**Kick-off: digital servo press unit**

Our station builders need an electric press ram that fits bushes, stakes and rivets small assemblies, and pull-tests the results, while the station records force against travel. Their present cylinders can't show whether a joint was good. We expect to make about 300 units a year.

**Work**
- Working stroke at least 130 mm, pressing force at least 1,800 N, measured pulls to 1,200 N.
- 130 mm out and back within 7 s, with the last 20 mm at full force. Full force may last a third of any cycle.
- Up to a million strokes a year, indoors at 10 to 35 °C, with dust and some oil.
- Force reading within 2 % of 1,800 N.
- The tool may not twist more than 0.2°.
- A 5 kg tool must stay up when power fails, with the ram pointing down.
- A jam at everything the amplifier can give, in either direction, must not ruin the force measurement.

**Fit**
- Crown plate: 50 H7 locating bore, four M8 bolts on 50 x 75 mm.
- Tools: four M6 screws on a 22 mm circle and a 5 mm centre pin.
- At most 550 mm long with the ram home, 115 mm wide and 140 mm high, loose cables aside; units stand side by side. At most 13 kg, so that two people can change one overhead.
- The station's amplifier gives 48 V, 5 A while pressing and 9 A for 3 s. Its cable has a 12-pin bayonet plug and expects a resolver. The controller supplies 24 V and 12 V, reads force as 0 to 5 V, and takes end-of-travel signals through a four-pole M12 connector.

**Making it**
- Build cost: aim for 3,000 euros.
- We are a precision machine shop. There is no money for moulds or casting dies, and one fitter builds each unit at a bench.

**Design reasoning**

## What the press has to withstand

I set the stroke at 150 mm, which leaves 20 mm for tools of different length. Beyond it the ram has 4 mm of overtravel in front and 2 mm behind.

The normal load is 1,800 N of pressing. The worst load is a jam at 9 A, so I size the drive first and then work its peak back through the frame.

## Getting 1,800 N from 48 V and 5 A

A 60 W motor at 3,000 rpm gives 0.191 N m. At 4.5 A its winding gives 50 x 4.5 - 18 = 207 N mm, so the amplifier has current to spare.

- Reduction: planetary gear 1 + 73/17 = 5.29, belt 29/14 = 2.07, together 10.97.
- Screw torque: (0.191 x 5.29 x 0.97 - 0.02) x 2.07 x 0.97 - 0.1 = 1.83 N m.
- Thrust with a 5 mm lead: 2π x 1.83 x 0.9 / 0.005 - 20 N of wiper drag = 2,050 N.
- Speed: 3,000 / 60 / 10.97 x 5 = 22.8 mm/s pressing, and twice that unloaded.

At 9 A the cold motor gives 54 x 9 - 18 = 468 N mm, and the same sum 5,280 N. That is the jam load from standstill, in either direction; what the rotor's momentum adds at speed must still be worked out.

## Choices that fix the layout

| Question | Chosen | Alternative | Why it loses |
|---|---|---|---|
| Motor's place | Beside the ram, 57.5 mm above it | In line behind the screw | Even at 130 mm of stroke, ram and body take 393 mm; reducer and motor add 176. That is 569 mm before any coupling or brake, against 550 |
| Screw | Ball screw 16 x 5 | Trapezoidal screw | At about 35 % efficiency, 2π x 1.83 x 0.35 / 0.005 = 805 N |
| Screw, for cost | Ball screw, 13.5 kN | Planetary roller screw | Its extra capacity isn't needed at 1.8 kN, and the cost aim rules it out |
| Reduction | Planetary gear, then belt | Belt alone | A 14-tooth pulley would need a partner of 154 teeth, 244 mm across |
| Stopping the ram's twist | Preloaded ball spline | Sliding key | 0.2° at the ram's 16 mm radius is 0.056 mm, which running clearance and wear soon use up |
| Force measurement | Behind the screw's bearings | In the ram's nose | Its cable would flex a million times a year |

## Fitting the stroke into the length

From the front of the pilot to the rear of the body the stack is: guide 85, front stop 5, travel 154, nut holder 59, nut flange 10, rear stop 8, gap 2, bearing housing 33, load cell 26, thrust block 20; 402 mm in all. It stays this short because the ball nut sits inside its holder and the screw runs up into the ram's 20 mm bore.

One honed 50 mm bore lines up guide and thrust block. The body is steel although it weighs about 5 kg (1,710 mm² x 380 mm). An aluminium bore would open by 50 x 11e-6 x 30 = 0.017 mm over the steel guide in a 30 °C rise, nearly doubling the fit's nominal play of 0.02 mm.

## Measuring force without losing any

Bearing housing and load cell hang from the thrust block, 0.5 mm clear of the bore, so no friction there bypasses the gauge. The cell is a 17-4PH cup whose floor is a 1.1 mm diaphragm carrying a full bridge.

The diaphragm gives an estimated 0.01 mm per kN. A collar on the cell stands 0.03 mm off the thrust block and lands at about 3 kN of pressing. A ledge in the cup stands 0.02 mm off a pull stop and lands at about 2 kN of pull. Both gaps are ground. Past them, most of the further load goes round the diaphragm.

## The jam load, joint by joint

| Joint | Load on each screw at 5,280 N | Stress |
|---|---|---|
| Drive case to body, 4 M5, pressing | 1,320 N | 93 MPa |
| Flange to body, 8 M4, pressing | 660 N | 75 MPa |
| Thrust block to drive case, 4 M4, pulling | 1,320 N | 150 MPa |
| Load cell to bearing housing, 6 M3, pulling | 880 N | 175 MPa |
| Ball nut to nut holder, 6 M5, pulling | 880 N | 62 MPa |
| Ram to nut holder, 3 M6 cone screws, pulling | 1,760 N | 88 MPa in shear |

The cone screws bear on one side of their seats, so the ram's joint is to be tested in pull.

The belt pulls 2.38 N m / 11.1 mm = 214 N at the peak. I estimate that a 15 mm belt allows about 250 N, so this margin is thin and needs the maker's rating before release.

## Holding the tool when power fails

A spring-applied brake of 0.5 N m sits on the screw's rear end, after the belt, so it can still hold the tool if the belt breaks. It holds 2π x 0.5 / 0.005 = 628 N at the ram, against about 70 N of ram and tool.

## Pieces, materials and processes

Without moulds or casting dies, nearly every piece is cut from stock. Most bores therefore step down from one end, so that one chucking makes them true, and pockets have corner radii that a cutter can leave.

| Pieces | Material | Process |
|---|---|---|
| Body | Steel S355 | Thick tube, turned, bored, milled, honed, painted |
| Flange, motor plate, case lid | Steel C45 | Milled, blackened |
| Guide sleeve | Steel C45 | Turned, seats ground |
| Ram | Hardened shaft steel | Cut from the spline nut's matched shaft; bore gun-drilled |
| Nut holder, bearing housing, thrust block, pull stop | Steel C45 | Turned, blackened |
| Load cell | Stainless 17-4PH | Turned, milled, hardened, stops ground |
| Drive case, brake cover, reducer housing, motor shells, boxes | Aluminium 6061-T6 | Milled or turned; anodised or painted |
| Sun and ring gears, carrier | 42CrMo4 | Turned; gears hobbed or broached, and nitrided |
| Planet gears | 31CrMoV9 | Hobbed, nitrided, bore ground |
| Stator | M270-35A, copper | Bonded laminations, wound in place |
| End stops, receptacle gasket | PU, NBR | Cut from sheet |

The main bought parts are the ball screw and nut, spline nut, bearings, seals, pulleys, belt, brake, magnets, resolver, strain gauge, switches and connectors. We build the motor ourselves, so that resolver, station receptacle and reducer spigot fit within 47 mm square. The price is winding labour.

## One fitter, one bench

1. Build screw, ram, bearings, load cell, thrust block and drive case into one string, and slide it into the body from the rear. The gauge's leads pass along an open slot.
2. Slide the guide over the ram from the front; fit its dog screw and the flange.
3. Fit the screw pulley and the reducer on its plate. Slide the belt on from the rear and tension it by moving the plate, which has 1 mm each way.
4. Add the tested motor, then lid, brake, cover, switches and boxes.
5. Run in, set home and calibrate.

## Check against the brief

| Target | Verdict |
|---|---|
| Stroke 130 mm | Met: 150 |
| Pressing 1,800 N | Met by calculation: 2,050 N |
| Measured pull 1,200 N | To be tested: the stop lands at 2 kN nominally, but a few microns of grinding error shift that; each cell's gap must be measured, since 1.2 kN takes 0.012 of its 0.02 mm |
| Cycle 7 s | Met by calculation: 110/45.6 + 20/22.8 + 130/45.6 = 6.1 s, which leaves 0.9 s for ramps |
| Full force for a third of the cycle | To be tested: the motor is rated for 40 %, but its winding has no temperature sensor and relies on the amplifier's trip; the buyer must confirm that it can be set to 2.9 A rms |
| A million strokes a year | To be tested. The ball screw alone has (13.5/1.8)³ = 422 million turns at full load, against 52 million a year; the other wearing parts' lives are still to be calculated |
| Force within 2 %, or 36 N | To be tested. About 20 N of wiper drag reads as force, and so does the weight of ram and tool; both must be zeroed in free travel |
| Twist 0.2° | To be tested; the spline is preloaded |
| 5 kg tool stays up | Met: 628 N against 70 N |
| Jam spares the force measurement | To be tested, with both stops, also at full speed |
| Length 550, width 115, height 140 mm | Met: 500, 103.4 and 126.5 over screw heads and plugs; preamplifier box and T-splitter hang on the loose cables |
| Mass 13 kg | Met: about 11.5 kg estimated |
| Crown plate and tool faces | Met: 50 g6 pilot, 9 mm holes on 50 x 75 mm; four M6 on 22 mm, 5 mm pin hole |
| Amplifier, 12-pin plug, M12 connector | Met in current (4.5 A of 5 pressing, 9 A peak), 24 and 12 V supplies, 12 pins and four poles; pin-out and resolver type are to be asked of the buyer |
| 0 to 5 V force signal | To be tested, with the preamplifier |
| 10 to 35 °C, dust and oil | To be tested; wipers, seals and gauge potting are there for it, but neither junction box nor preamplifier box has a gasket, and both need one |
| 300 a year, no moulds or casting dies, one fitter | Met for tooling: no piece needs a mould or casting die. The fitter's hours are not costed |
| 3,000 euros | Not costed. Stock material, the standard ball screw and bought belt parts serve it; our own motor works against it. Parts and shop hours have to be priced |

One more trade-off remains: the brake can't hold the full pressing force, only the motor can. And one risk stays open: a peak-force run into the rear stop squeezes it by an estimated 2.6 of the 3 mm that it stands above the screw heads. It must be load-tested, and made stiffer if the heads touch.

design.py (build123d, millimetres) builds the pieces and their assembly, and ends with product, the parts list, where each made piece names the folder of its shop programs. Its other words: bodies: what moves as one, the first standing still; joins: how the copies of a body hold; joints: a tree, each at 0 in the pose drawn; after: joints that move first; stops: copies that meet at the end of a range; couples: gears, screws, belts and cables; cables: drawn only; order: each copy with the way it comes from, and how far; show: about six seconds of the product at work; stands: false if it is held, hung or bolted down; mounted: what a wall, door or bench holds; along: threaded on before the wire is fixed; planet: wheels on a carrier; part_of: the larger machine; in_place: wound, tied or threaded where it sits; yearly: how many are made in a year; spec: the ratings, loads, sizes and flows of such a product; drives: what moves each axis; tools: tool points with their payload; unit: two parts of one bought reducer or screw; harnesses: wires and cables with their ends, holds and runs, cut to length; tolerances: datums, sizes and fits that matter, by piece. Part 1 of 5:

FILE: design.py
"""Digital servo press unit: 2 kN, 150 mm stroke, 60 W."""

import functools
import math

from build123d import *


# The ram presses toward -y. Most made pieces have their origin on their axis, in their front face.
# A name that ends in _Y is the place of that face behind the flange's mounting face.
FRONT, REAR, UP, DOWN, RIGHT, LEFT = (0, -1, 0), (0, 1, 0), (0, 0, 1), (0, 0, -1), (1, 0, 0), (-1, 0, 0)

# Ratings
STROKE, REAR_OVERTRAVEL, FRONT_OVERTRAVEL, THRUST = 150, 2, 4, 2000
MOTOR_WATTS, MOTOR_RPM, MOTOR_VOLTS, BRAKE_AMPS = 60, 3000, 48, 0.29
MOTOR_AMPS, PEAK_AMPS = 4.5, 9  # for 40 % of a cycle (IEC 60034-1, S3), and for 3 s
WARM_CONSTANT, COLD_CONSTANT = 50, 54  # N mm an ampere, with the magnets at 90 and at 20 C
TRAVERSE_RPM = 6000  # unloaded, against 20 V of the 34 that the supply gives between phases
GEAR_EFFICIENCY, BELT_EFFICIENCY, SCREW_EFFICIENCY = 0.97, 0.97, 0.9
MOTOR_DRAG, CARRIER_DRAG, SCREW_DRAG, RAM_DRAG = 18, 20, 100, 20  # iron, bearings and seals in N mm, wipers in N
BRIDGE_OHMS, EXCITATION, PREAMP_VOLTS = 350, 4.5, 12

# Fits and threads
SLIP, RUNNING, GLUED, PRESS, LIGHT_PRESS = 0.02, 0.04, 0.04, 0.03, 0.02
WARM_PRESS = 0.08  # steel in aluminium that runs at up to 70 C
MILLED_EDGE, RELIEF = 0.3, 0.4  # chamfer; an inside thread's relief over its diameter
WHEEL_RELIEF, WHEEL_RELIEF_L = 0.5, 1.5  # run-out of a grinding wheel, on the diameter and along it
PITCH = {2.5: 0.45, 3: 0.5, 4: 0.7, 5: 0.8, 6: 1}
CLEAR = {2.5: 2.9, 3: 3.4, 4: 4.5, 5: 5.5, 8: 9}
COUNTERBORE = {2.5: (5, 2.7), 3: (6, 3.2), 4: (8, 4.4), 5: (9.5, 5.4)}
CAP_HEAD = {2.5: (4.5, 2), 3: (5.5, 2.5), 4: (7, 3), 5: (8.5, 4)}  # ISO 4762: head, key
SET_SCREW, BRASS_TIP_D, BRASS_TIP_L = 4, 1.9, 0.9
CIRCLIP_GROOVE = {10: (9.6, 1.1), 22: (23, 1.1), 26: (27.2, 1.3)}  # DIN 471 and 472: diameter, width

# Flange
FLANGE_W, FLANGE_H, FLANGE_T, FLANGE_CLIP = 65, 90, 10, 5
AXIS_Z = FLANGE_H / 2
MOUNT_DX, MOUNT_DZ = 50, 75  # ISO 273 holes for M8
FLANGE_PCD, FLANGE_SPREAD = 61, 17.5  # screws in pairs about the diagonals

# Body
BODY_D, BODY_AF, BODY_L = 70, 65, 380
BORE = 50
BODY_Y = FLANGE_T
CASE_Y = BODY_Y + BODY_L
FLAT = BODY_AF / 2
CASE_PCD, FLANGE_TAP, CASE_TAP = 60, 12, 13
THROUGH_WALL, GREASE_PORT = FLAT - BORE / 2 + 4, 10
PORT_ANGLE, PORT_FACE_D, PORT_FACE_SUNK, PORT_WALL = 315, 20, 1, (BODY_D - BORE) / 2 + 1  # switches and grease port, low on the right
BREATHER_Y, BREATHER_THREAD = 200, 5  # a stroke draws in 0.12 l of air, whose suction would read as force

# Ram guide
PILOT_L, PILOT_EDGE, SPLINE_D, SPLINE_SUNK, WIPER_D, WIPER_LIP = 12, 0.7, 45, 1.5, 38.5, 1
SLEEVE_L, COLLAR_D, COLLAR_T, SPLINE_L, WIPER_T = 85, 54, 4, 80, 3
COLLAR_NIP = 0.04  # the collar stands proud of the body, so that the flange clamps it
SLEEVE_Y = -PILOT_L
SPLINE_Y = SLEEVE_Y + SPLINE_SUNK
NIPPLE_Y, NIPPLE_THREAD = SPLINE_Y + SPLINE_L / 2, 4
GREASE_WAY = 3
SPLINE_KEY, SPLINE_KEY_L, SPLINE_KEY_R = 4, 20, 20.5  # DIN 6885 A
SPLINE_BALL, SPLINE_BALLS, SPLINE_ROW_L, SPLINE_RAMP, SPLINE_LIFT, SPLINE_RETURN = 3.97, 30, 50, 7, 2.5, 5
DOG_Y, DOG_THREAD, DOG_SCREW_L, DOG_D, DOG_L, DOG_HEAD = 50, 6, 12, 4, 3, (8, 5)  # DIN 561
DOG_WASHER, DOG_SLOT = (6.4, 17, 3), 6  # DIN 7349; with the head seated on it, the dog stands 1 clear of the spline nut
SPLINE_SEAT = SPLINE_D - SLIP + GLUED
FRONT_STOP_Y, FRONT_STOP_T, FRONT_STOP_BORE = SLEEVE_Y + SLEEVE_L, 5, 36

# Ram
RAM_D, RAM_Y, RAM_EDGE = 32, -23, 0.4
TOOL_PCD, TOOL_THREAD, TOOL_PILOT = 22, 6, 5
TOOL_DEPTH, TOOL_PILOT_DEPTH = 12, 8
GROOVE_R, GROOVE_CIRCLE = 2, 32.8
GROOVE_ANGLES = [ridge + side for ridge in (30, 150, 270) for side in (-15, 15)]
RAM_SEAT, RAM_BORE, RAM_BORE_L = 15, 20, 200  # the hone runs out 35 beyond the tip bush's way
RAM_LOCK, RAM_LOCK_L, RAM_LOCK_TIP, RAM_LOCK_DRAW, RAM_LOCK_PILOT = 6, 12, 1.5, 0.2, (2, 2.5)  # ISO 4027
RAM_LOCK_ANGLES = (90, 205, 335)  # uneven, so that the ram fits its holder one way only
HOLDER_D, HOLDER_L, HOLDER_LOCK, HOLDER_VENT, HOLDER_TAP = 48, 59, 7.5, 17, 11.5
HOLDER_Y = FRONT_STOP_Y + FRONT_STOP_T + STROKE + FRONT_OVERTRAVEL
RAM_L = HOLDER_Y + RAM_SEAT - RAM_Y

# Ball screw 16 x 5 with a DIN 69051 nut
SCREW_D, LEAD, SCREW_THREAD_L = 16, 5, 220
NUT_D, NUT_BODY_L, NUT_FLANGE_T, NUT_AF, NUT_PCD = 28, 40, 10, 40, 38
NUT_ANGLES, NUT_BORE, NUT_WIPER_D, NUT_WIPER_T, NUT_WIPER_SEAT = (45, 90, 135, 225, 270, 315), 17.2, 22, 2.5, 3
BALL_D, BALL_CIRCLE, TRACK_R, CIRCUIT_BALLS = 3.175, 16.6, 1.6, 16
CIRCUITS, FIRST_CIRCUIT, CIRCUIT_STEP, CROSSOVER = 4, -6.25, 1.25, 0.1  # in turns of the track
DEFLECTOR_D, BALL_LIFT = 11, 1.5
NUT_FLANGE_Y, NUT_TURN = HOLDER_Y + HOLDER_L, Rot(0, -PORT_ANGLE, 0)
GREASING_TRAVEL = 100  # here the nut's oil hole stands under the body's port
GREASE_PORT_Y = NUT_FLANGE_Y + NUT_FLANGE_T / 2 - GREASING_TRAVEL
JOURNAL_D, JOURNAL_L, JOURNAL_THREAD_L, SHAFT_D, BRAKE_SHAFT_D = 12, 40, 11, 10, 6
TIP_D, TIP_BUSH_L, TIP_L, AIR_HOLE = 10, 8, 11, 2

# Thrust bearings
REAR_STOP_Y, REAR_STOP_T = NUT_FLANGE_Y + NUT_FLANGE_T, 8  # 3 higher than the nut's screws; the peak thrust squeezes it by 2.6
HOUSING_Y, HOUSING_L, HOUSING_TAP = REAR_STOP_Y + REAR_STOP_T + REAR_OVERTRAVEL, 33, 7
HOUSING_D, HOUSING_SPIGOT_L = BORE - 1, 2.5  # it hangs on the load cell, clear of the body
HOUSING_NUT_D, HOUSING_NUT_L, HOUSING_THREAD_L, HOUSING_NUT_BORE, HOUSING_LOCK = 36, 8, 6, 20, 3.6
SPANNER_PCD, SPANNER_HOLE = 29, (3, 3.5)
THRUST_BEARING, THRUST_ABUTMENT = (JOURNAL_D, 32, 10), 27  # 7201
THRUST_BALL, THRUST_BALLS, THRUST_BALL_CIRCLE = 5.95, 10, 22
THRUST_OUTER_LANDS, THRUST_INNER_LANDS, THRUST_SEAL_T, THRUST_SEAL_SUNK = (27.6, 25), (20.2, 16.6), 0.6, 0.3
THRUST_BEARING_Y = HOUSING_Y + HOUSING_NUT_L
SCREW_COLLAR_D, SCREW_COLLAR_L = 18, 6
SCREW_Y = THRUST_BEARING_Y - SCREW_COLLAR_L
LOCK_COLLAR_Y = THRUST_BEARING_Y + 2 * THRUST_BEARING[2]
LOCK_NUT_Y, LOCK_NUT_L = LOCK_COLLAR_Y + SCREW_COLLAR_L, 8
TIP_BUSH_Y = SCREW_Y - SCREW_THREAD_L - TIP_BUSH_L

# Load cell and thrust block
CELL_Y = HOUSING_Y + HOUSING_L
CELL_D, CELL_RIM_BORE, CELL_RIM_L, CELL_PCD = HOUSING_D, 34, 19, 43
CELL_WEB, CELL_ROOT_R, CELL_HUB_D, CELL_L, CELL_BORE, CELL_THREAD, CELL_THREAD_L = 1.1, 1, 22, 26, 11, 18, 10
CELL_STOP_D, CELL_STOP_GAP = 37, 0.03  # the diaphragm gives 0.01 a kN, so the stop lands on the block at 3 kN
CELL_RELIEF_D, CELL_RELIEF_L, CELL_CHAMFER = CELL_THREAD - 1.6, 2, 0.7  # DIN 76
CELL_AF, CELL_FLAT_L = 46, 12
CELL_MOUTH, CELL_FLOOR = 37, CELL_RIM_L - CELL_WEB
CELL_LEDGE, CELL_SEAT = CELL_FLOOR - 2, CELL_FLOOR + 0.5
PULL_GAP = 0.02  # the cup's ledge lands on the pull stop at 2 kN
PULL_Y, PULL_PLAY, PULL_BOSS_D, PULL_BORE = LOCK_NUT_Y + LOCK_NUT_L + 1, 0.5, 18, SHAFT_D + 0.6
PULL_THREAD, PULL_THREAD_L, PULL_TAP, PULL_CORE_L, PULL_RELIEF_D, PULL_RELIEF_L = 14, 7, 8.5, 11, 12.6, 1.5
PULL_FACE, PULL_SEAT = CELL_Y + CELL_LEDGE - PULL_GAP - PULL_Y, CELL_Y + CELL_SEAT - PULL_Y
GAUGE_T, GAUGE_LEADS_D, GAUGE_LEADS_RISE, GAUGE_WAY, POTTING_T = 0.3, 2.5, 3, 3.5, 5.5
BLOCK_Y = CELL_Y + CELL_L
BLOCK_L, BLOCK_SPIGOT_D, BLOCK_SPIGOT_L, BLOCK_PCD, BLOCK_LOCK = CASE_Y - BLOCK_Y, 24, 8, 39, 5
BLOCK_TAP, BLOCK_LOCK_SUNK, BLOCK_THREAD_L = 6, 8, CELL_THREAD_L - 1
NEEDLE_D, NEEDLE_L, SEAL_L = 14, 10, 3  # HK1010 and its sealing ring, which keeps grease off belt and brake
SEAL_Y = CASE_Y + BLOCK_SPIGOT_L - SEAL_L
NEEDLE_Y = SEAL_Y - NEEDLE_L
NEEDLE_SEAT, CELL_END = NEEDLE_D - LIGHT_PRESS, NEEDLE_Y - CELL_Y - 0.5  # 14 N6; the cell's pilot stops short of the thin cup
WIRE_HOLE_Y, WIRE_WAY, SHAFT_WAY = CELL_Y + CELL_RIM_L + GAUGE_LEADS_RISE, 6, SHAFT_D + 2

# Drive case; heights from the ram's axis
MOTOR_RISE = 57.5
MOTOR_Z = AXIS_Z + MOTOR_RISE
CASE_W, CASE_H, CASE_L, CASE_R = 65, 114, 46, 2
CASE_MID = CASE_H / 2 - FLAT
CASE_WALL, CASE_POCKET, CASE_NECK, CASE_ROOF, CASE_POCKET_R = 10, 55, 44, 5, 6.5
SPIGOT_SEAT_L = BLOCK_SPIGOT_L + 0.3  # its floor shuts in seal and needle bearing
BELT_PORT, BELT_PORT_PITCH = 12, 1.5  # DIN 908
PROBE_PORT, PROBE_PORT_Z, PROBE_PORT_HEAD = 6, 32.5, 13.4  # the belt's tension is tried here, at mid-span; ISO 10642
LID_Y, LID_T = CASE_Y + CASE_L, 6
LID_SCREW_IN, LID_TAP, LID_WINDOW, LID_WINDOW_Z = 4.5, 8, 36, 52
LID_DOWELS, DOWEL_D, DOWEL_L, DOWEL_SUNK, DOWEL_SLOT = [(-28, 33), (28, 55)], 3, 10, 6, 4  # one in a hole, one in a slot
COVER_Y, COVER_W, COVER_H, COVER_L, COVER_R = LID_Y + LID_T, 52, 112, 31, 5
COVER_WALL, COVER_END, COVER_SCREW_IN, COVER_EDGE = 2, 7.5, 3.8, 1
BRAKE_D, BRAKE_L, BRAKE_PCD, BRAKE_HUB_L, BRAKE_LEADS = 46, 25, 40, 8, 14
BRAKE_ANGLES = (30, 150, 270)
BRAKE_CABLE, BRAKE_CABLE_D, CABLE_WAY, GROMMET_D, GROMMET_L = (28, 28.5), 4.2, 5.5, 6, 5  # its way through the case
GRIP_AT, BEND_WAY, BEND_WAY_L = (18, BRAKE_CABLE[1]), 7, 24  # the brake's plug passes cord grip and case
GRIP_THREAD, GRIP_THREAD_L, GRIP_D, GRIP_L, GRIP_BORE, GRIP_SCREW, GRIP_SCREW_Z, GRIP_SCREW_L = 8, 7, 11, 13, 5.6, 4, 7.2, 5.1
GRIP_ASIDE = (GRIP_BORE - BRAKE_CABLE_D) / 2  # its screw presses the cable against the bore
GRIP_SCREW_OPEN, GRIP_SCREW_SHUT = GRIP_BORE / 2 + 0.1, BRAKE_CABLE_D / 2 - GRIP_ASIDE
EAR_BAND_W, EAR_BAND_T, EAR_W, EAR_H = 4, 0.5, 4, 2.6  # the clamp on the cable's other end

# Belt, 5M, 225 long
BELT_PITCH, BELT_W, BELT_TEETH, BELT_BACK, BELT_LAND = 5, 15, 45, 1.17, 0.57
BELT_TOOTH_R, BELT_TOOTH_IN = 1.45, 1.1
SMALL_TEETH, LARGE_TEETH, PULLEY_RIM_D = 14, 29, 28
PULLEY_Y, PULLEY_BOSS, PULLEY_W, PULLEY_RIM, PULLEY_HUB = CASE_Y + CASE_WALL, 3, 17, 1, 8
BELT_Y = PULLEY_Y + PULLEY_BOSS + PULLEY_W / 2
PULLEY_END_Y = PULLEY_Y + PULLEY_BOSS + PULLEY_W
PULLEY_CLIP_T, PULLEY_CLIP_W, PULLEY_CLIP_LUG, PULLEY_CLIP_EYE = 1, 1.8, 3.3, 1.5  # DIN 471
PULLEY_CLIP_Y = PULLEY_Y + PULLEY_BOSS - PULLEY_CLIP_T
PULLEY_KEY, PULLEY_KEY_L, PULLEY_KEY_R = 3, 10, 3.2  # DIN 6885 A
BRAKE_KEY, BRAKE_KEY_L, BRAKE_KEY_R = 2, 8, 1.8  # DIN 6885 A

# Motor plate; heights from the motor's axis
PLATE_W, PLATE_TOP, PLATE_BOTTOM, PLATE_T, PLATE_CLIP = 62, 22, -24, 6, 3
PLATE_Y = CASE_Y - PLATE_T
PLATE_SCREWS = [(x, z) for x in (-26, 26) for z in (15, -18.5)]
TAKE_UP, PLATE_TAP = 1, 10.5  # the belt's take-up is each way

# Planetary reducer
REDUCER_SQ, REDUCER_L, REDUCER_CLIP, REDUCER_PCD, SCALLOP_CIRCLE, SCALLOP_R, REDUCER_FOOT = 42, 90, 1, 48, 50, 5, 5
REDUCER_Y = PLATE_Y - REDUCER_L
SCALLOP_ANGLES, MOTOR_SCREW_ANGLES = (135, 315), (45, 225)
NOSE_D, NOSE_L, NOSE_LIP, NOSE_BORE, MOTOR_TAP = 32, PULLEY_Y - PLATE_Y, 1.6, 21, 8
NOSE_WAY = NOSE_D + 2 * TAKE_UP + 1
MODULE, SUN_TEETH, PLANET_TEETH, BACKLASH = 0.4, 17, 28, 0.03
RING_TEETH = SUN_TEETH + 2 * PLANET_TEETH
PLANET_CIRCLE, PLANET_ANGLES = MODULE * (SUN_TEETH + PLANET_TEETH), (90, 210, 330)
RING_Y, RING_D, RING_L = REDUCER_Y + 37, 34, 12
PLANET_Y, PLANET_L, PLANET_PLAY, PLANET_BORE, PLANET_WASHER_D, SHIM_T = RING_Y + 1, 10, 0.1, 7, 9, 0.5
PIN_D, PIN_L, NEEDLE_PLAY = 4, 19.8, 0.01  # a pin to 0.002 under size and a bore to G6 leave the needles 0.005 to 0.026
CARRIER_D, CARRIER_T, CHEEK_T, SUN_WAY = 26, 6, 3, 10
WINDOW_L, WINDOW_W, WINDOW_R, WINDOW_DEEP = PLANET_L + 2 * (SHIM_T + PLANET_PLAY), 14.5, 2.6, 11
WINDOW_Y = PLANET_Y - PLANET_PLAY - SHIM_T
CARRIER_Y, CAGE_L = WINDOW_Y - CHEEK_T, CHEEK_T + WINDOW_L + CARRIER_T
SUN_Y, SUN_HUB_D, SUN_HUB_L, SUN_BORE_L, SUN_LOCK = REDUCER_Y + 8, 16, 21, 18, 8
SUN_L, SUN_FACE, SUN_NECK_D, SUN_RAMP, TOOTH_EDGE = PLANET_Y + PLANET_L - SUN_Y, 11, 5.4, 1.5, 0.3
SUN_LAND_D, SUN_LAND_L, SUN_LAND_EDGE, GEAR_SEAL_D = 12, 8, 1, 16  # G12x16x3
GEAR_SEAL_Y = SUN_Y + SUN_HUB_L - 2 - SEAL_L
SEAL_CUP_Y, SEAL_CUP_SKIRT, SEAL_CUP_LIP, SEAL_CUP_ROOM = REDUCER_Y + 3.2, 32, 2, 4  # the seal's holder, shut in by the motor's spigot
O_RING_BORE, O_RING_CORD, O_RING_GROOVE, O_RING_Y = 33, 1.5, (33.6, 2), RING_Y - 7
CARRIER_BEARING = (SHAFT_D, 26, 8)  # 6000-2RS: between it and the gear seal lie 5 ml of grade 1 grease, for life
WAVE, WAVE_H = (21.4, 25.6, 0.3), 1.4  # 3.2 high when free: it preloads both bearings with 40 N
WAVE_Y = PULLEY_Y - NOSE_LIP - SHIM_T - WAVE_H
CARRIER_BEARING_YS = (REDUCER_Y + 60, WAVE_Y - CARRIER_BEARING[2])
CIRCLIP_EDGE = 2.7
CARRIER_RELIEF_D, CARRIER_RELIEF_L = SHAFT_D - 0.4, 1.5  # run-out of the grinding wheel
SPACER_Y, SPACER_D, SPACER_BORE = CARRIER_BEARING_YS[0] + CARRIER_BEARING[2], 13, SHAFT_D + 0.1
SPACER_L = CARRIER_BEARING_YS[1] - SPACER_Y
END_WASHER_T, END_WASHER_EDGE, END_TAP = 2, 0.5, 9
CARRIER_L = PULLEY_END_Y - 0.5 - CARRIER_Y  # short of the washer, which clamps pulley, bearings and spacer
GEAR_RATIO, BELT_RATIO = 1 + RING_TEETH / SUN_TEETH, LARGE_TEETH / SMALL_TEETH
PRESS_SPEED, TRAVERSE_SPEED = [round(rpm / 60 / GEAR_RATIO / BELT_RATIO * LEAD, 1) for rpm in (MOTOR_RPM, TRAVERSE_RPM)]
MOTOR_TORQUES = (min(1000 * MOTOR_WATTS / (MOTOR_RPM * math.pi / 30), WARM_CONSTANT * MOTOR_AMPS - MOTOR_DRAG), COLD_CONSTANT * PEAK_AMPS - MOTOR_DRAG)
SCREW_TORQUES = [(torque * GEAR_RATIO * GEAR_EFFICIENCY - CARRIER_DRAG) * BELT_RATIO * BELT_EFFICIENCY - SCREW_DRAG for torque in MOTOR_TORQUES]
RATED_THRUST, PEAK_THRUST = [round(2 * math.pi * torque * SCREW_EFFICIENCY / LEAD - RAM_DRAG, -1) for torque in SCREW_TORQUES]

# Motor: case, end shield and cap
MOTOR_D, MOTOR_CASE_L, MOTOR_FLANGE_T = REDUCER_SQ - 0.2, 35, 6
SHIELD_D, SHIELD_L, CAP_D, CAP_L = 43, 15, 45, 36
TERMINAL_W, TERMINAL_H, TERMINAL_R = 23.5, 36, 1
OUTLET_R, OUTLET_DROP, CAP_BLEND = 4, 20, 6.5
MOTOR_Y = REDUCER_Y - MOTOR_CASE_L
CAP_Y = MOTOR_Y - SHIELD_L - CAP_L
MOTOR_SPIGOT_D, MOTOR_SPIGOT_L = 36, 3
SHIELD_PCD, SHIELD_SCREW_SUNK, SHIELD_TAP, SHIELD_ROOM, SHIELD_LIP, SHIELD_LIP_BORE = 36, 3.5, 6, 6, 1.6, 12
CAP_BORE, CAP_END, CAP_REGISTER, OUTLET_D, OUTLET_L, JACKET_IN = 41.5, 5, 3, 5.5, 20, 13
BOSS_D, BOSS_PCD, BOSS_TAP, LEAD_WAY = 34, 27, 10, 4

# Stator and rotor: nine coils in star, and six poles
SLOTS, POLES, COIL_TURNS, COIL_WIRE = 9, 6, 18, 0.71
STATOR_D, STATOR_BORE, STATOR_L, LAMINATION = 39, 19.4, 26, 0.35
FIRST_TOOTH, TOOTH_W, SHOE_R, YOKE_R, SLOT_MOUTH, SHOE_TIP_R, COIL_GAP = 45, 3.8, 10.3, 16, 2, 0.3, 0.3
TOOTH_ROOT_R = 1.5  # leads the flux past the notches for the shield's screws
STAR_RING_D, STAR_RING_BORE, STAR_RING_L, COIL_END = 30, 24, 2.5, 5
STATOR_Y = MOTOR_Y - 2.5  # it stands out of the case and centres the end shield
MAGNET_D, MAGNET_ARC, ROTOR_HUB_D, ROTOR_COLLAR_D, ROTOR_COLLAR_L = 18.6, 56, 12, 15, 1.5
MAGNET_RINGS = 2  # staggered, so that each cancels the other's cogging
MAGNETS, MAGNET_L, MAGNET_STAGGER = MAGNET_RINGS * POLES, STATOR_L / MAGNET_RINGS, 360 / math.lcm(SLOTS, POLES) / MAGNET_RINGS
MOTOR_SHAFT_D, MOTOR_SHAFT_L, MOTOR_FLAT, MOTOR_FLAT_L, ROTOR_CENTRE = 8, 25, 3.5, 18, 2
ROTOR_SHOULDER, ROTOR_RELIEF, ROTOR_RELIEF_L = 2, 0.3, 0.8  # over and under a journal's diameter
MOTOR_BEARING, SHIELD_BEARING = (MOTOR_SHAFT_D, 22, 7), (5, 16, 5)  # 608, 625
MOTOR_BEARING_Y, SHIELD_BEARING_Y = REDUCER_Y - MOTOR_BEARING[2], STATOR_Y - SHIELD_ROOM - SHIELD_BEARING[2]
SHIELD_WAVE, SHIELD_WAVE_H = (12.8, 15.6, 0.2), 0.9  # 1.9 high when free: it preloads both bearings with 20 N
SHIELD_WAVE_Y = SHIELD_BEARING_Y - SHIELD_WAVE_H

# Resolver, size 08
RESOLVER_D, RESOLVER_L, RESOLVER_BORE, RESOLVER_ROTOR_D, RESOLVER_GAP, RESOLVER_SUNK = 20, 16, 4, 11, 0.2, 0.5
RESOLVER_Y = SHIELD_WAVE_Y - SHIELD_LIP - RESOLVER_L
ROTOR_Y = RESOLVER_Y + RESOLVER_SUNK
SHIELD_Y = RESOLVER_Y + 0.5  # the clamp bears on the resolver, once that is turned to the magnets
CLAMP, CLAMP_R, CLAMP_T = (13, 36), 6, 3
TAG_T, TAG_W, TAG_BEND, TAG_TAIL, TAG_RISE = 0.3, 2.5, 3.5, 6.5, 45

# Receptacle
RECEPTACLE_SQ, RECEPTACLE_R, RECEPTACLE_T, RECEPTACLE_HOLES, SHELL_D, SHELL_BORE, SHELL_L = 33, 3, 2, 27, 24.5, 21.5, 11
POWER_PINS = [(-2.7, 0), (0, -4.8), (2.7, 0), (0, 4.8)]  # U, V, W, earth
SIGNAL_PINS = [(side * x, z) for side in (-1, 1) for x, z in ((5.2, 5.3), (7, 2), (7, -2), (5.2, -5.3))]  # S1 to S4, R1, R2, brake
INSERT_D, INSERT_WAY, INSERT_L, CUP_L = 18, 19, 3.5, 6  # behind the flange
GASKET_T, GASKET_SQUEEZE = 1, 0.2

# Proximity switches, and clips on the body's right flat
HOME_TRIP, LIMIT_TRIP = 1, STROKE + 1.5  # the ram's travel at which they see the nut holder's rear and front edge
SWITCH_YS = (NUT_FLANGE_Y - HOME_TRIP, HOLDER_Y - LIMIT_TRIP)
SWITCH_D, SWITCH_L, SWITCH_NUT, SWITCH_CABLE_D = 8, 22, (13, 4), 3.4
SWITCH_GAP = 0.75  # half their range: screwed in to touch the holder, three quarters of a turn back, and locked
CLIP_YS, CLIP_Z, CLIP_BORE, CLIP_T, CLIP_W, CLIP_REACH = (235, 150), 23, 8.4, 1.2, 10, 12

# Junction box on the body's right flat; its origin is the middle of its floor, z points away from the body
JUNCTION_H, JUNCTION_DEEP, JUNCTION_LID_T, JUNCTION_BEVEL = 36, 22, 11, 9
JUNCTION_L, JUNCTION_R, LID_ROOM_W, LID_ROOM_DEEP = 46, 2, 23, 5.5
JUNCTION_Y, JUNCTION_Z = CASE_Y - JUNCTION_L / 2, AXIS_Z + 5
JUNCTION_END, JUNCTION_WALL, JUNCTION_FLOOR, JUNCTION_TAP, POCKET_R = 6, 2, 2, 7, 4.2
JUNCTION_GLAND, GLAND_THREAD, GLAND_PITCH, GLAND_TAP = (-9, 9), 12, 1.5, JUNCTION_END + 3  # EN 60423
CELL_BOARD, CELL_BOARD_R, CELL_BOARD_UP, CELL_BOARD_HOLES = (31, 18), 3, 5, [(-11, 0), (11, 0)]
BOARD_T, BOARD_HOLE, STANDOFF_L = 1.6, {2.5: 2.7, 3: 3.2}, 10
STANDOFFS = [(u, CELL_BOARD_UP + v) for u, v in CELL_BOARD_HOLES]
JUNCTION_SCREW = (11, -12)  # with the standoffs it holds the box to the body
CELL_CABLE_D = 6

PREAMP_SQ, PREAMP_L, PREAMP_AT, PREAMP_YAW, PREAMP_ROLL = 32, 55, (-179.5, 100), 18, 22
PREAMP_EDGE, PREAMP_SCREWS = 0.4, [(10.5, -10), (10.5, 10)]
FITTING_D, FITTING_L, FITTING_NUT = 15.5, 17, (14.5, 4, 11)
PREAMP_WALL, PREAMP_LUG, PREAMP_LUG_H, PREAMP_BOSS_D, PREAMP_BOSS_H, PREAMP_PLAY = 2, 5, 6, 5.5, 3, 0.2
PREAMP_PORT = GLAND_THREAD + 0.5  # for the cable fitting in front and the socket behind
PREAMP_BASE = [size - 2 * (PREAMP_WALL + PREAMP_PLAY) for size in (PREAMP_L, PREAMP_SQ)]
PREAMP_BOARD, PREAMP_BOARD_R, PREAMP_BOARD_HOLES = (39, 26), 1, [(-12, -9), (12, 9)]
PREAMP_BOARD_X = PREAMP_SQ / 2 - PREAMP_WALL - PREAMP_BOSS_H
OUTPUT_PCD, OUTPUT_CUPS = 5.4, 10  # the socket's pins, and how far they reach in

# T-splitter with two M12 plugs (IEC 61076-2-101), and the wrapped bundle
SPLITTER_AT, SPLITTER_YAW = (-231, 50.5), -19
SPLITTER_D, SPLITTER_L, SPLITTER_NUT_L = 15, 50, 12
BRANCH_D, BRANCH_L, BRANCH_NUT_L = 12, 30, 11
PLUG_D, PLUG_L, PLUG_NUT_D, PLUG_NUT_L, PLUG_GRIP_L, PLUG_CAP_D, PLUG_CAP_L = 18, 53, 15, 9, 7, 16, 15
M12_L, M12_NECK, M12_CUP, M12_PINS, M12_KEY = 7, 8, 8.2, 5, 1.2
KNURL_TEETH, KNURL_W, KNURL_MARGIN = 30, 0.6, 1.5
TIE_W, TIE_T = 2.5, 1
# What the tie goes round, its place along the axis, its lean toward the front, and the side of its head
LEAD_TIES = {"Plug tie": (PLUG_D, 52, 20, -10), "Splitter tie": (SPLITTER_D, 6, 0, 30), "Loop tie": (PLUG_D, -47, -70, 45)}
BUNDLE_D = 11
BUNDLE_TIES = [((-111.5, 16, 22.5), (-1, 0.34, 0.19), (0, 1, 2)), ((-129, 24.5, 23), (-1, 0.56, -0.2), (-1, -2, 1))]  # place, way of the bundle, side of the head


def across(y=0):
    """The plane across the axis at y, with x to the right and its own y upward."""
    return Plane.XZ.offset(-y)


def facing(point, way, x_dir=None):
    """The place at point whose z axis points that way."""
    return Location(Plane(origin=point, z_dir=way, x_dir=x_dir or (REAR if abs(way[0]) == 1 else RIGHT)))


def on_circle(d, angles):
    return [(d / 2 * math.cos(math.radians(a)), d / 2 * math.sin(math.radians(a))) for a in angles]


def on_face(points, y, way, z=0):
    """Places for holes or screws in a face across the axis that looks that way."""
    return [facing((u, y, z + v), way) for u, v in points]


def on_round(d, y, angles):
    """Places on a cylinder about the axis that look outward."""
    return [facing((x, y, z), (x, 0, z), REAR) for x, z in on_circle(d, angles)]


def on_flat(way, y, z=AXIS_Z):
    """A place on the body's flat that looks that way."""
    return facing(Vector(way) * FLAT + (0, y - BODY_Y, z - AXIS_Z), way)


def on_port(y):
    """A place on one of the body's spot faces."""
    return on_round(BODY_D - 2 * PORT_FACE_SUNK, y - BODY_Y, [PORT_ANGLE])[0]


def screwed(turns):
    """The place so many turns along the ball screw's right-hand track."""
    return Pos(0, turns * LEAD) * Rot(0, 360 * turns, 0)


def corners(dx, dz, z=0):
    return [(sx * dx / 2, z + sz * dz / 2) for sx in (-1, 1) for sz in (-1, 1)]


DIAGONALS, QUARTERS = (45, 135, 225, 315), (0, 90, 180, 270)
FLANGE_SCREWS = on_circle(FLANGE_PCD, [a + s * FLANGE_SPREAD for a in DIAGONALS for s in (-1, 1)])
TOOL_HOLES, GROOVES = on_circle(TOOL_PCD, QUARTERS), on_circle(GROOVE_CIRCLE, GROOVE_ANGLES)
CASE_SCREWS = on_circle(CASE_PCD, DIAGONALS)
NUT_HOLES, NUT_SCREWS = on_circle(NUT_PCD, NUT_ANGLES), on_circle(NUT_PCD, [a + PORT_ANGLE for a in NUT_ANGLES])
CELL_SCREWS = on_circle(CELL_PCD, range(30, 360, 60))
BLOCK_SCREWS = on_circle(BLOCK_PCD, QUARTERS)
AIR_HOLES = on_circle((RAM_BORE + TIP_D) / 2, (90, 210, 330))
SPANNER_HOLES = on_circle(SPANNER_PCD, (90, 270))
LID_SCREWS = corners(CASE_W - 2 * LID_SCREW_IN, CASE_H - 2 * LID_SCREW_IN, CASE_MID)
COVER_SCREWS = [(0, CASE_MID + s * (COVER_H / 2 - COVER_SCREW_IN)) for s in (-1, 1)]
BRAKE_SCREWS = on_circle(BRAKE_PCD, BRAKE_ANGLES)
REDUCER_SCREWS = on_circle(REDUCER_PCD, SCALLOP_ANGLES)
SCALLOPS, MOTOR_SCREWS = on_circle(SCALLOP_CIRCLE, SCALLOP_ANGLES), on_circle(REDUCER_PCD, MOTOR_SCREW_ANGLES)
SHIELD_SCREWS = on_circle(SHIELD_PCD, range(FIRST_TOOTH, 360, 120))
CAP_SCREWS, CLAMP_SCREWS = on_circle(BOSS_PCD, (340, 160)), on_circle(BOSS_PCD, (90, 270))
EARTH_SCREW, LEAD_HOLE = on_circle(BOSS_PCD, (45, 135))
RECEPTACLE_SCREWS = corners(RECEPTACLE_HOLES, RECEPTACLE_HOLES)
PLANETS = on_circle(PLANET_CIRCLE, PLANET_ANGLES)
JUNCTION_LID_SCREWS = on_circle(JUNCTION_L - JUNCTION_END, (180, 0))
OUTPUT_PINS = [*on_circle(OUTPUT_PCD, range(90, 450, 72)), (0, 0)]
SIDE_SCREWS = [(JUNCTION_Y + u, JUNCTION_Z + v) for u, v in (*STANDOFFS, JUNCTION_SCREW)] + [(y, CLIP_Z + CLIP_REACH) for y in CLIP_YS]

SPLINE_BALL_CIRCLE = GROOVE_CIRCLE - 2 * GROOVE_R + SPLINE_BALL  # preloaded: the balls bear on the grooves
SPLINE_ROWS = [Rot(0, -angle, 0) * Pos(SPLINE_BALL_CIRCLE / 2, SPLINE_L / 2) * Rot(180 * k, 0, 0) for k, angle in enumerate(GROOVE_ANGLES)]
CIRCUIT_SEATS = [screwed(FIRST_CIRCUIT + k * CIRCUIT_STEP) * Pos(0, LEAD / 2) for k in range(CIRCUITS)]
NUT_WIPER_SEATS = [screwed(y / LEAD) for y in (NUT_WIPER_SEAT - NUT_WIPER_T - NUT_BODY_L, NUT_FLANGE_T - NUT_WIPER_SEAT)]
SLEEVE_GREASE_SEAT, SLEEVE_DOG_SEAT = facing((0, NIPPLE_Y - SLEEVE_Y, BORE / 2), UP), facing((BORE / 2, DOG_Y - SLEEVE_Y, 0), RIGHT)
HOLDER_LOCK_SEATS, HOLDER_VENT_SEAT = on_round(HOLDER_D, HOLDER_LOCK, RAM_LOCK_ANGLES), facing((0, HOLDER_VENT, HOLDER_D / 2), UP)
RAM_LOCK_SEATS = on_round(NUT_D, HOLDER_Y + HOLDER_LOCK - RAM_LOCK_DRAW - RAM_Y, RAM_LOCK_ANGLES)
HOUSING_LOCK_SEAT, BLOCK_LOCK_SEAT = facing((0, HOUSING_LOCK, HOUSING_D / 2), UP), facing((0, BLOCK_LOCK, BORE / 2), UP)
GAUGE_LEADS_SEAT = facing((CELL_RIM_BORE / 2 - CELL_ROOT_R, WIRE_HOLE_Y - CELL_Y, 0), LEFT)
BELT_PORT_SEAT, PROBE_PORT_SEAT = [facing((-CASE_W / 2, BELT_Y - CASE_Y, z), LEFT) for z in (MOTOR_RISE, PROBE_PORT_Z)]
RING_LOCK_SEAT = facing((0, RING_Y + RING_L / 2 - REDUCER_Y, -REDUCER_SQ / 2), DOWN)
SUN_LOCK_SEAT = facing((0, SUN_LOCK, SUN_HUB_D / 2), UP)
WINDOW_SEATS = on_round(CARRIER_D, CHEEK_T + WINDOW_L / 2, PLANET_ANGLES)
GREASE_PORT_PLACE = Pos(0, BODY_Y, AXIS_Z) * on_port(GREASE_PORT_Y)
SWITCH_PLACES = [Pos(0, 0, AXIS_Z) * on_round(HOLDER_D + 2 * SWITCH_GAP, y, [PORT_ANGLE])[0] for y in SWITCH_YS]
GRIP_PLACE, GRIP_SCREW_SEAT = facing((GRIP_AT[0], COVER_Y, AXIS_Z + GRIP_AT[1]), REAR, UP), facing((GRIP_SCREW_OPEN, 0, GRIP_SCREW_Z), RIGHT)
EARTH_PLACE = facing((EARTH_SCREW[0], SHIELD_Y, MOTOR_Z + EARTH_SCREW[1]), FRONT) * Rot(0, 0, -45)
TAG_TAIL_SEAT = Pos(TAG_BEND, 0) * Rot(0, -TAG_RISE, 0)
RECEPTACLE_PLACE = facing((0, CAP_Y - GASKET_T + GASKET_SQUEEZE, MOTOR_Z), FRONT)
OUTLET_SEAT = facing((0, 0, -OUTLET_DROP), FRONT)
JUNCTION = facing((FLAT, JUNCTION_Y, JUNCTION_Z), RIGHT)
JUNCTION_GLAND_SEAT = facing((-JUNCTION_L / 2, *JUNCTION_GLAND), LEFT)
JUNCTION_WIRE_SEAT = Pos(WIRE_HOLE_Y - JUNCTION_Y, AXIS_Z - JUNCTION_Z, JUNCTION_FLOOR)
JUNCTION_LID_SEATS = [Pos(u, v, JUNCTION_DEEP) for u, v in JUNCTION_LID_SCREWS]
STANDOFF_SEATS, JUNCTION_SCREW_SEAT = [Pos(u, v, JUNCTION_FLOOR) for u, v in STANDOFFS], Pos(*JUNCTION_SCREW, JUNCTION_FLOOR)
CELL_BOARD_PLACE = JUNCTION * Pos(0, CELL_BOARD_UP, JUNCTION_FLOOR + STANDOFF_L)
PREAMP_Z = PREAMP_SQ / 2 * math.cos(math.radians(PREAMP_ROLL)) + (PREAMP_SQ / 2 - PREAMP_EDGE) * math.sin(math.radians(PREAMP_ROLL))
PREAMP = Pos(*PREAMP_AT, PREAMP_Z) * Rot(0, 0, PREAMP_YAW) * Rot(0, PREAMP_ROLL, 0)
PREAMP_BOARD_SEAT = facing((PREAMP_BOARD_X, PREAMP_L / 2, 0), LEFT)
PREAMP_MOUTH = facing((PREAMP_SQ / 2, PREAMP_L / 2, 0), LEFT)
BOSS_SEATS = [PREAMP_BOARD_SEAT * Pos(u, v) for u, v in PREAMP_BOARD_HOLES]
PREAMP_SCREW_SEATS = on_face(PREAMP_SCREWS, 0, FRONT) + on_face(PREAMP_SCREWS, PREAMP_L, REAR)
LUG_SEATS = [seat * Pos(0, 0, -PREAMP_WALL - PREAMP_PLAY) for seat in PREAMP_SCREW_SEATS]
SOCKET_PLACE = PREAMP * facing((0, PREAMP_L - PREAMP_WALL, 0), REAR)
SPLITTER = Pos(*SPLITTER_AT, PLUG_D / 2 + TIE_T) * Rot(0, 0, SPLITTER_YAW)
SPLITTER_MOUTHS = [facing((SPLITTER_L / 2, 0, 0), RIGHT), facing((-SPLITTER_L / 2, 0, 0), LEFT)]
BRANCH_MOUTH = facing((0, BRANCH_L, 0), REAR)
PLUG_PLACES = [SPLITTER * mouth for mouth in SPLITTER_MOUTHS]


def on_ram_axis(y):
    return Location((0, y, AXIS_Z))


def on_motor_axis(y):
    return Location((0, y, MOTOR_Z))


def tie_place(along, lean):
    return SPLITTER * Rot(lean, 0, 0) * facing((along, 0, 0), RIGHT)


# Sketches and cutters that several pieces share


def section(outside, inside=(), start=0, edge=0.4, axis=Axis.Y):
    """Half section of a turned piece. Steps are (diameter, where it ends[, chamfer]); every outer corner is chamfered."""

    def run(steps):
        points, at = [], start
        for d, to, *chamfered in steps:
            points += [(d / 2, along, chamfered[0] if chamfered else edge) for along in (at, to)]
            at = to
        return points

    outline = run(outside) + run(inside or [(0, outside[-1][1])])[::-1]
    points = []
    for k, (r, along, size) in enumerate(outline):
        here = Vector(r, along)
        come, go = here - Vector(outline[k - 1][:2]), Vector(outline[(k + 1) % len(outline)][:2]) - here
        size = min(size, round(0.4 * min(come.length, go.length), 1))
        if r and size and come.cross(go).Z > 0:
            points += [here - come.normalized() * size, here + go.normalized() * size]
        else:
            points.append(here)
    with BuildSketch(Plane.XY if axis == Axis.Y else Plane.XZ) as half:
        Polygon(*[(p.X, p.Y) for p in points], align=None)
    return half.sketch


def upright(outside, inside=(), start=0, edge=0.3):
    """The same half section about z, for standard parts."""
    return section(outside, inside, start, edge, Axis.Z)


@functools.cache
def hole(*steps, point=False, mouth=0):
    """What drills take out below z = 0. Steps are (diameter, depth)."""
    outline, top = [(0, 0)], 0
    for d, depth in steps:
        outline += [(d / 2, -top), (d / 2, -depth)]
        top = depth
    if mouth:
        outline[1:2] = [(steps[0][0] / 2 + mouth, 0), (steps[0][0] / 2, -mouth)]
    with BuildPart() as cutter:
        with BuildSketch(Plane.XZ):
            Polygon(*outline, (0, -top - 0.3 * d * point), align=None)
        revolve(axis=Axis.Z)
    return cutter.part


def tapped(d, depth):
    return hole((d, depth), (d - PITCH[d], depth + 3 * PITCH[d]), point=True)


def cross_hole(d, outside, inside):
    """Through one wall, between these two diameters."""
    return hole((d, (outside - inside) / 2 + 1))


def counterbored(d, through):
    return hole(COUNTERBORE[d], (CLEAR[d], through))


def gear_outline(teeth, tip, root, thicker, turn=90):
    """Involute teeth of 20 degrees, the first at the angle turn; tip and root are in modules from the pitch circle."""
    pitch_r, pressure = MODULE * teeth / 2, math.radians(20)
    base_r, tip_r, root_r = pitch_r * math.cos(pressure), pitch_r + tip * MODULE, pitch_r - root * MODULE
    foot_r = max(base_r, root_r)

    def flank(k, r, side):
        roll = math.acos(min(base_r / r, 1))
        half = (math.pi * MODULE / 2 + thicker) / (2 * pitch_r) + math.tan(pressure) - pressure - math.tan(roll) + roll
        angle = math.radians(turn + 360 * k / teeth) + side * half
        return r * math.cos(angle), r * math.sin(angle)

    edges = []
    for k in range(teeth):
        for side in (-1, 1):
            edges.append(Edge.make_three_point_arc(*[flank(k, r, side) for r in (foot_r, pitch_r, tip_r)]))
            if foot_r > root_r:
                edges.append(Edge.make_line(flank(k, root_r, side), flank(k, foot_r, side)))
        edges += [Edge.make_line(flank(k, tip_r, -1), flank(k, tip_r, 1)), Edge.make_line(flank(k, root_r, 1), flank(k + 1, root_r, -1))]
    return Face(Wire.combine(edges)[0])


def tooth_gaps(teeth):
    """What the hob takes out of a blank."""
    with BuildSketch() as gaps:
        Circle(MODULE * teeth)
        add(gear_outline(teeth, 1.1, 1.25, -BACKLASH, turn=270), mode=Mode.SUBTRACT)
    return gaps.sketch


def ring_teeth():
    """What the broach takes out of the ring gear."""
    return gear_outline(RING_TEETH, 1.25, 0.9, BACKLASH)


def tip_diameter(teeth):
    return MODULE * (teeth + 2)


def spline_outline():
    with BuildSketch() as outline:
        Circle(RAM_D / 2)
        with Locations(*GROOVES):
            Circle(GROOVE_R, mode=Mode.SUBTRACT)
    return outline.sketch


def spline_circuit():
    """The way of a row's balls: along the ram's groove on the y axis, out of it toward +x, and back beside it through the nut."""
    end, turn = SPLINE_ROW_L / 2, SPLINE_ROW_L / 2 + SPLINE_RAMP
    with BuildLine() as circuit:
        Line((0, -end), (0, end))
        for side in (-1, 1):
            ramp = Spline((0, side * end), (SPLINE_LIFT, side * turn), tangents=[(0, side)] * 2)
            TangentArc(ramp @ 1, (SPLINE_LIFT, side * turn, -SPLINE_RETURN), tangent=ramp % 1)
        Line((SPLINE_LIFT, turn, -SPLINE_RETURN), (SPLINE_LIFT, -turn, -SPLINE_RETURN))
    return circuit.wire()


@functools.cache
def ball_track(r):
    """One turn of the groove in ball screw and nut."""
    with BuildPart() as track:
        with BuildLine():
            Helix(LEAD, LEAD, BALL_CIRCLE / 2)
        with BuildSketch(Plane.XZ):
            with Locations((BALL_CIRCLE / 2, 0)):
                Circle(r)
        sweep(is_frenet=True)
    return track.part.rotate(Axis.X, -90)


def track_turns(start, end):
    """The places of the turns that run out past both ends."""
    return [screwed(k + 0.4) for k in range(start // LEAD - 1, end // LEAD)]


def circuit_point(turn):
    """A ball's centre, up to half a turn before or behind the deflector at +x, which lifts it back over the screw's crest."""
    over = math.pi / 2 * max(-1, min(turn / CROSSOVER, 1))
    return (screwed(turn) * Pos(BALL_CIRCLE / 2 + BALL_LIFT * math.cos(over), -LEAD / 2 * math.sin(over))).position


def ball_way(path, d):
    with BuildPart() as way:
        with BuildSketch(Plane(origin=path @ 0, z_dir=path % 0)):
            Circle(d / 2)
        sweep(path=path)
    return way.part


@functools.cache
def crossover():
    return ball_way(Edge.make_spline([circuit_point(CROSSOVER * k / 4) for k in range(-4, 5)]), BALL_D + 0.2)


def reducer_outline(scalloped):
    with BuildSketch() as outline:
        Rectangle(REDUCER_SQ, REDUCER_SQ)
        chamfer(outline.vertices(), REDUCER_CLIP)
        if scalloped:
            with Locations(*[(x + math.copysign(SCALLOP_R, x), z + math.copysign(SCALLOP_R, z)) for x, z in SCALLOPS]):
                RectangleRounded(4 * SCALLOP_R, 4 * SCALLOP_R, SCALLOP_R, mode=Mode.SUBTRACT)
    return outline.sketch


def case_outline(w, h, r):
    with BuildSketch() as outline:
        with Locations((0, CASE_MID)):
            RectangleRounded(w, h, r)
    return outline.sketch


def pitch_radius(teeth):
    return teeth * BELT_PITCH / (2 * math.pi)


# Frame and ram guide


def make_flange():
    with BuildPart() as flange:
        with BuildSketch(across()) as plate:
            Rectangle(FLANGE_W, FLANGE_H)
            chamfer(plate.vertices(), FLANGE_CLIP)
            Circle(BORE / 2, mode=Mode.SUBTRACT)
            with GridLocations(MOUNT_DX, MOUNT_DZ, 2, 2):
                Circle(CLEAR[8] / 2, mode=Mode.SUBTRACT)
        extrude(amount=FLANGE_T, dir=REAR)
        chamfer(flange.edges().filter_by(Plane.XZ), MILLED_EDGE)
        with Locations(*on_face(FLANGE_SCREWS, 0, FRONT)):
            add(counterbored(4, FLANGE_T), mode=Mode.SUBTRACT)
    return flange.part


def lead_slot():
    """The gauge's leads slide along it as the load cell goes in; the junction box covers it"""
    with BuildSketch(on_flat(RIGHT, CASE_Y)) as slot:
        SlotCenterToCenter(2 * (CASE_Y - WIRE_HOLE_Y), WIRE_WAY)
    return slot.sketch

def make_body():
    with BuildPart() as body:
        revolve(section([(BODY_D, BODY_L)], [(COLLAR_D + 0.2, COLLAR_T - COLLAR_NIP), (BORE, BODY_L, 0.8)]), Axis.Y)
        Box(BODY_AF, 2 * BODY_L, BODY_AF, mode=Mode.INTERSECT)
        with Locations(*on_face(FLANGE_SCREWS, 0, FRONT)):
            add(tapped(4, FLANGE_TAP), mode=Mode.SUBTRACT)
        with Locations(*on_face(CASE_SCREWS, BODY_L, REAR)):
            add(tapped(5, CASE_TAP), mode=Mode.SUBTRACT)
        with Locations(on_flat(UP, NIPPLE_Y)):
            add(hole((NIPPLE_THREAD, THROUGH_WALL)), mode=Mode.SUBTRACT)
        # Breather, dog screw, the ball nut's grease port and the switches
        for way, y, d in ((DOWN, BREATHER_Y, BREATHER_THREAD), (RIGHT, DOG_Y, DOG_THREAD)):
            with Locations(on_flat(way, y)):
                add(hole((d, THROUGH_WALL)), mode=Mode.SUBTRACT)
        for ys, d in (([GREASE_PORT_Y], GREASE_PORT), (SWITCH_YS, SWITCH_D)):
            with Locations(*[on_port(y) * Pos(0, 0, PORT_FACE_SUNK) for y in ys]):
                add(hole((PORT_FACE_D, PORT_FACE_SUNK), (d, PORT_WALL)), mode=Mode.SUBTRACT)
        # Right flat: the cell's leads, junction box and clips
        extrude(lead_slot(), THROUGH_WALL, dir=LEFT, mode=Mode.SUBTRACT)
        with Locations(*[on_flat(RIGHT, y, z) for y, z in SIDE_SCREWS]):
            add(hole((3, THROUGH_WALL)), mode=Mode.SUBTRACT)
    return body.part


def make_guide_sleeve():
    """The dog in its slot turns it to the grease nipple; the collar alone places it along the axis."""
    collar, seat, floor = PILOT_L + FLANGE_T, BORE - SLIP, SPLINE_SUNK + SPLINE_L
    outside = [(seat, collar - WHEEL_RELIEF_L, PILOT_EDGE), (BORE - WHEEL_RELIEF, collar), (COLLAR_D, collar + COLLAR_T),
               (BORE - WHEEL_RELIEF, collar + COLLAR_T + WHEEL_RELIEF_L), (seat, SLEEVE_L)]
    inside = [(SPLINE_SEAT, floor - WHEEL_RELIEF_L), (SPLINE_D + WHEEL_RELIEF, floor), (FRONT_STOP_BORE, SLEEVE_L)]
    with BuildPart() as sleeve:
        revolve(section(outside, inside, edge=0.3), Axis.Y)
        with BuildSketch(facing((0, NIPPLE_Y - SLEEVE_Y, -SPLINE_KEY_R), DOWN, REAR)):
            SlotOverall(SPLINE_KEY_L, SPLINE_KEY)
        extrude(amount=2 * SPLINE_KEY, mode=Mode.SUBTRACT)
        with BuildSketch(SLEEVE_DOG_SEAT):
            SlotOverall(DOG_SLOT, DOG_D + RUNNING)
        extrude(amount=SPLINE_D - BORE, mode=Mode.SUBTRACT)
        with Locations(SLEEVE_GREASE_SEAT):
            add(cross_hole(GREASE_WAY, BORE, SPLINE_D), mode=Mode.SUBTRACT)
    return sleeve.part


def make_spline_nut():
    bore = RAM_D + 0.4
    with BuildPart() as nut:
        revolve(section([(SPLINE_D - SLIP, SPLINE_L)], [(WIPER_D, WIPER_T), (bore, SPLINE_L - WIPER_T), (WIPER_D, SPLINE_L)]), Axis.Y)
        with Locations(*SPLINE_ROWS):
            add(ball_way(spline_circuit(), SPLINE_BALL), mode=Mode.SUBTRACT)
        with BuildSketch(facing((0, SPLINE_L / 2, -SPLINE_KEY_R), DOWN, REAR)):
            SlotOverall(SPLINE_KEY_L, SPLINE_KEY)
        extrude(amount=SPLINE_KEY, mode=Mode.SUBTRACT)
        with Locations(facing((0, SPLINE_L / 2, SPLINE_D / 2), UP)):
            add(cross_hole(GREASE_WAY, SPLINE_D, bore), mode=Mode.SUBTRACT)
    return nut.part


def make_spline_balls():
    return make_balls(SPLINE_BALL, spline_circuit().positions([k / SPLINE_BALLS for k in range(SPLINE_BALLS)]))


def make_wiper():
    """Its lip stands out toward -y."""
    with BuildPart() as wiper:
        revolve(section([(RAM_D + 2 * WIPER_LIP, 0), (WIPER_D, WIPER_T)], start=-WIPER_LIP), Axis.Y)
        extrude(across() * spline_outline(), WIPER_T, both=True, mode=Mode.SUBTRACT)
    return wiper.part


def make_ring(d, bore, length, edge=0.3):
    with BuildPart() as ring:
        revolve(section([(d, length)], [(bore, length)], edge=edge), Axis.Y)
    return ring.part


def make_front_stop():
    return make_ring(HOLDER_D, FRONT_STOP_BORE, FRONT_STOP_T, edge=0)


def make_rear_stop():
    """It covers the ball nut's flange, between the heads of its screws."""
    head_way = COUNTERBORE[5][0]
    with BuildPart() as stop:
        with BuildSketch(across()):
            Circle(HOLDER_D / 2)
            Rectangle(NUT_AF, 2 * HOLDER_D, mode=Mode.INTERSECT)
            Circle(NUT_WIPER_D / 2, mode=Mode.SUBTRACT)
            with Locations(*[Rot(0, 0, angle) * Pos((NUT_PCD + head_way) / 2, 0) for angle in NUT_ANGLES]):
                SlotCenterToCenter(head_way, head_way, mode=Mode.SUBTRACT)
        extrude(amount=REAR_STOP_T, dir=REAR)
    return stop.part
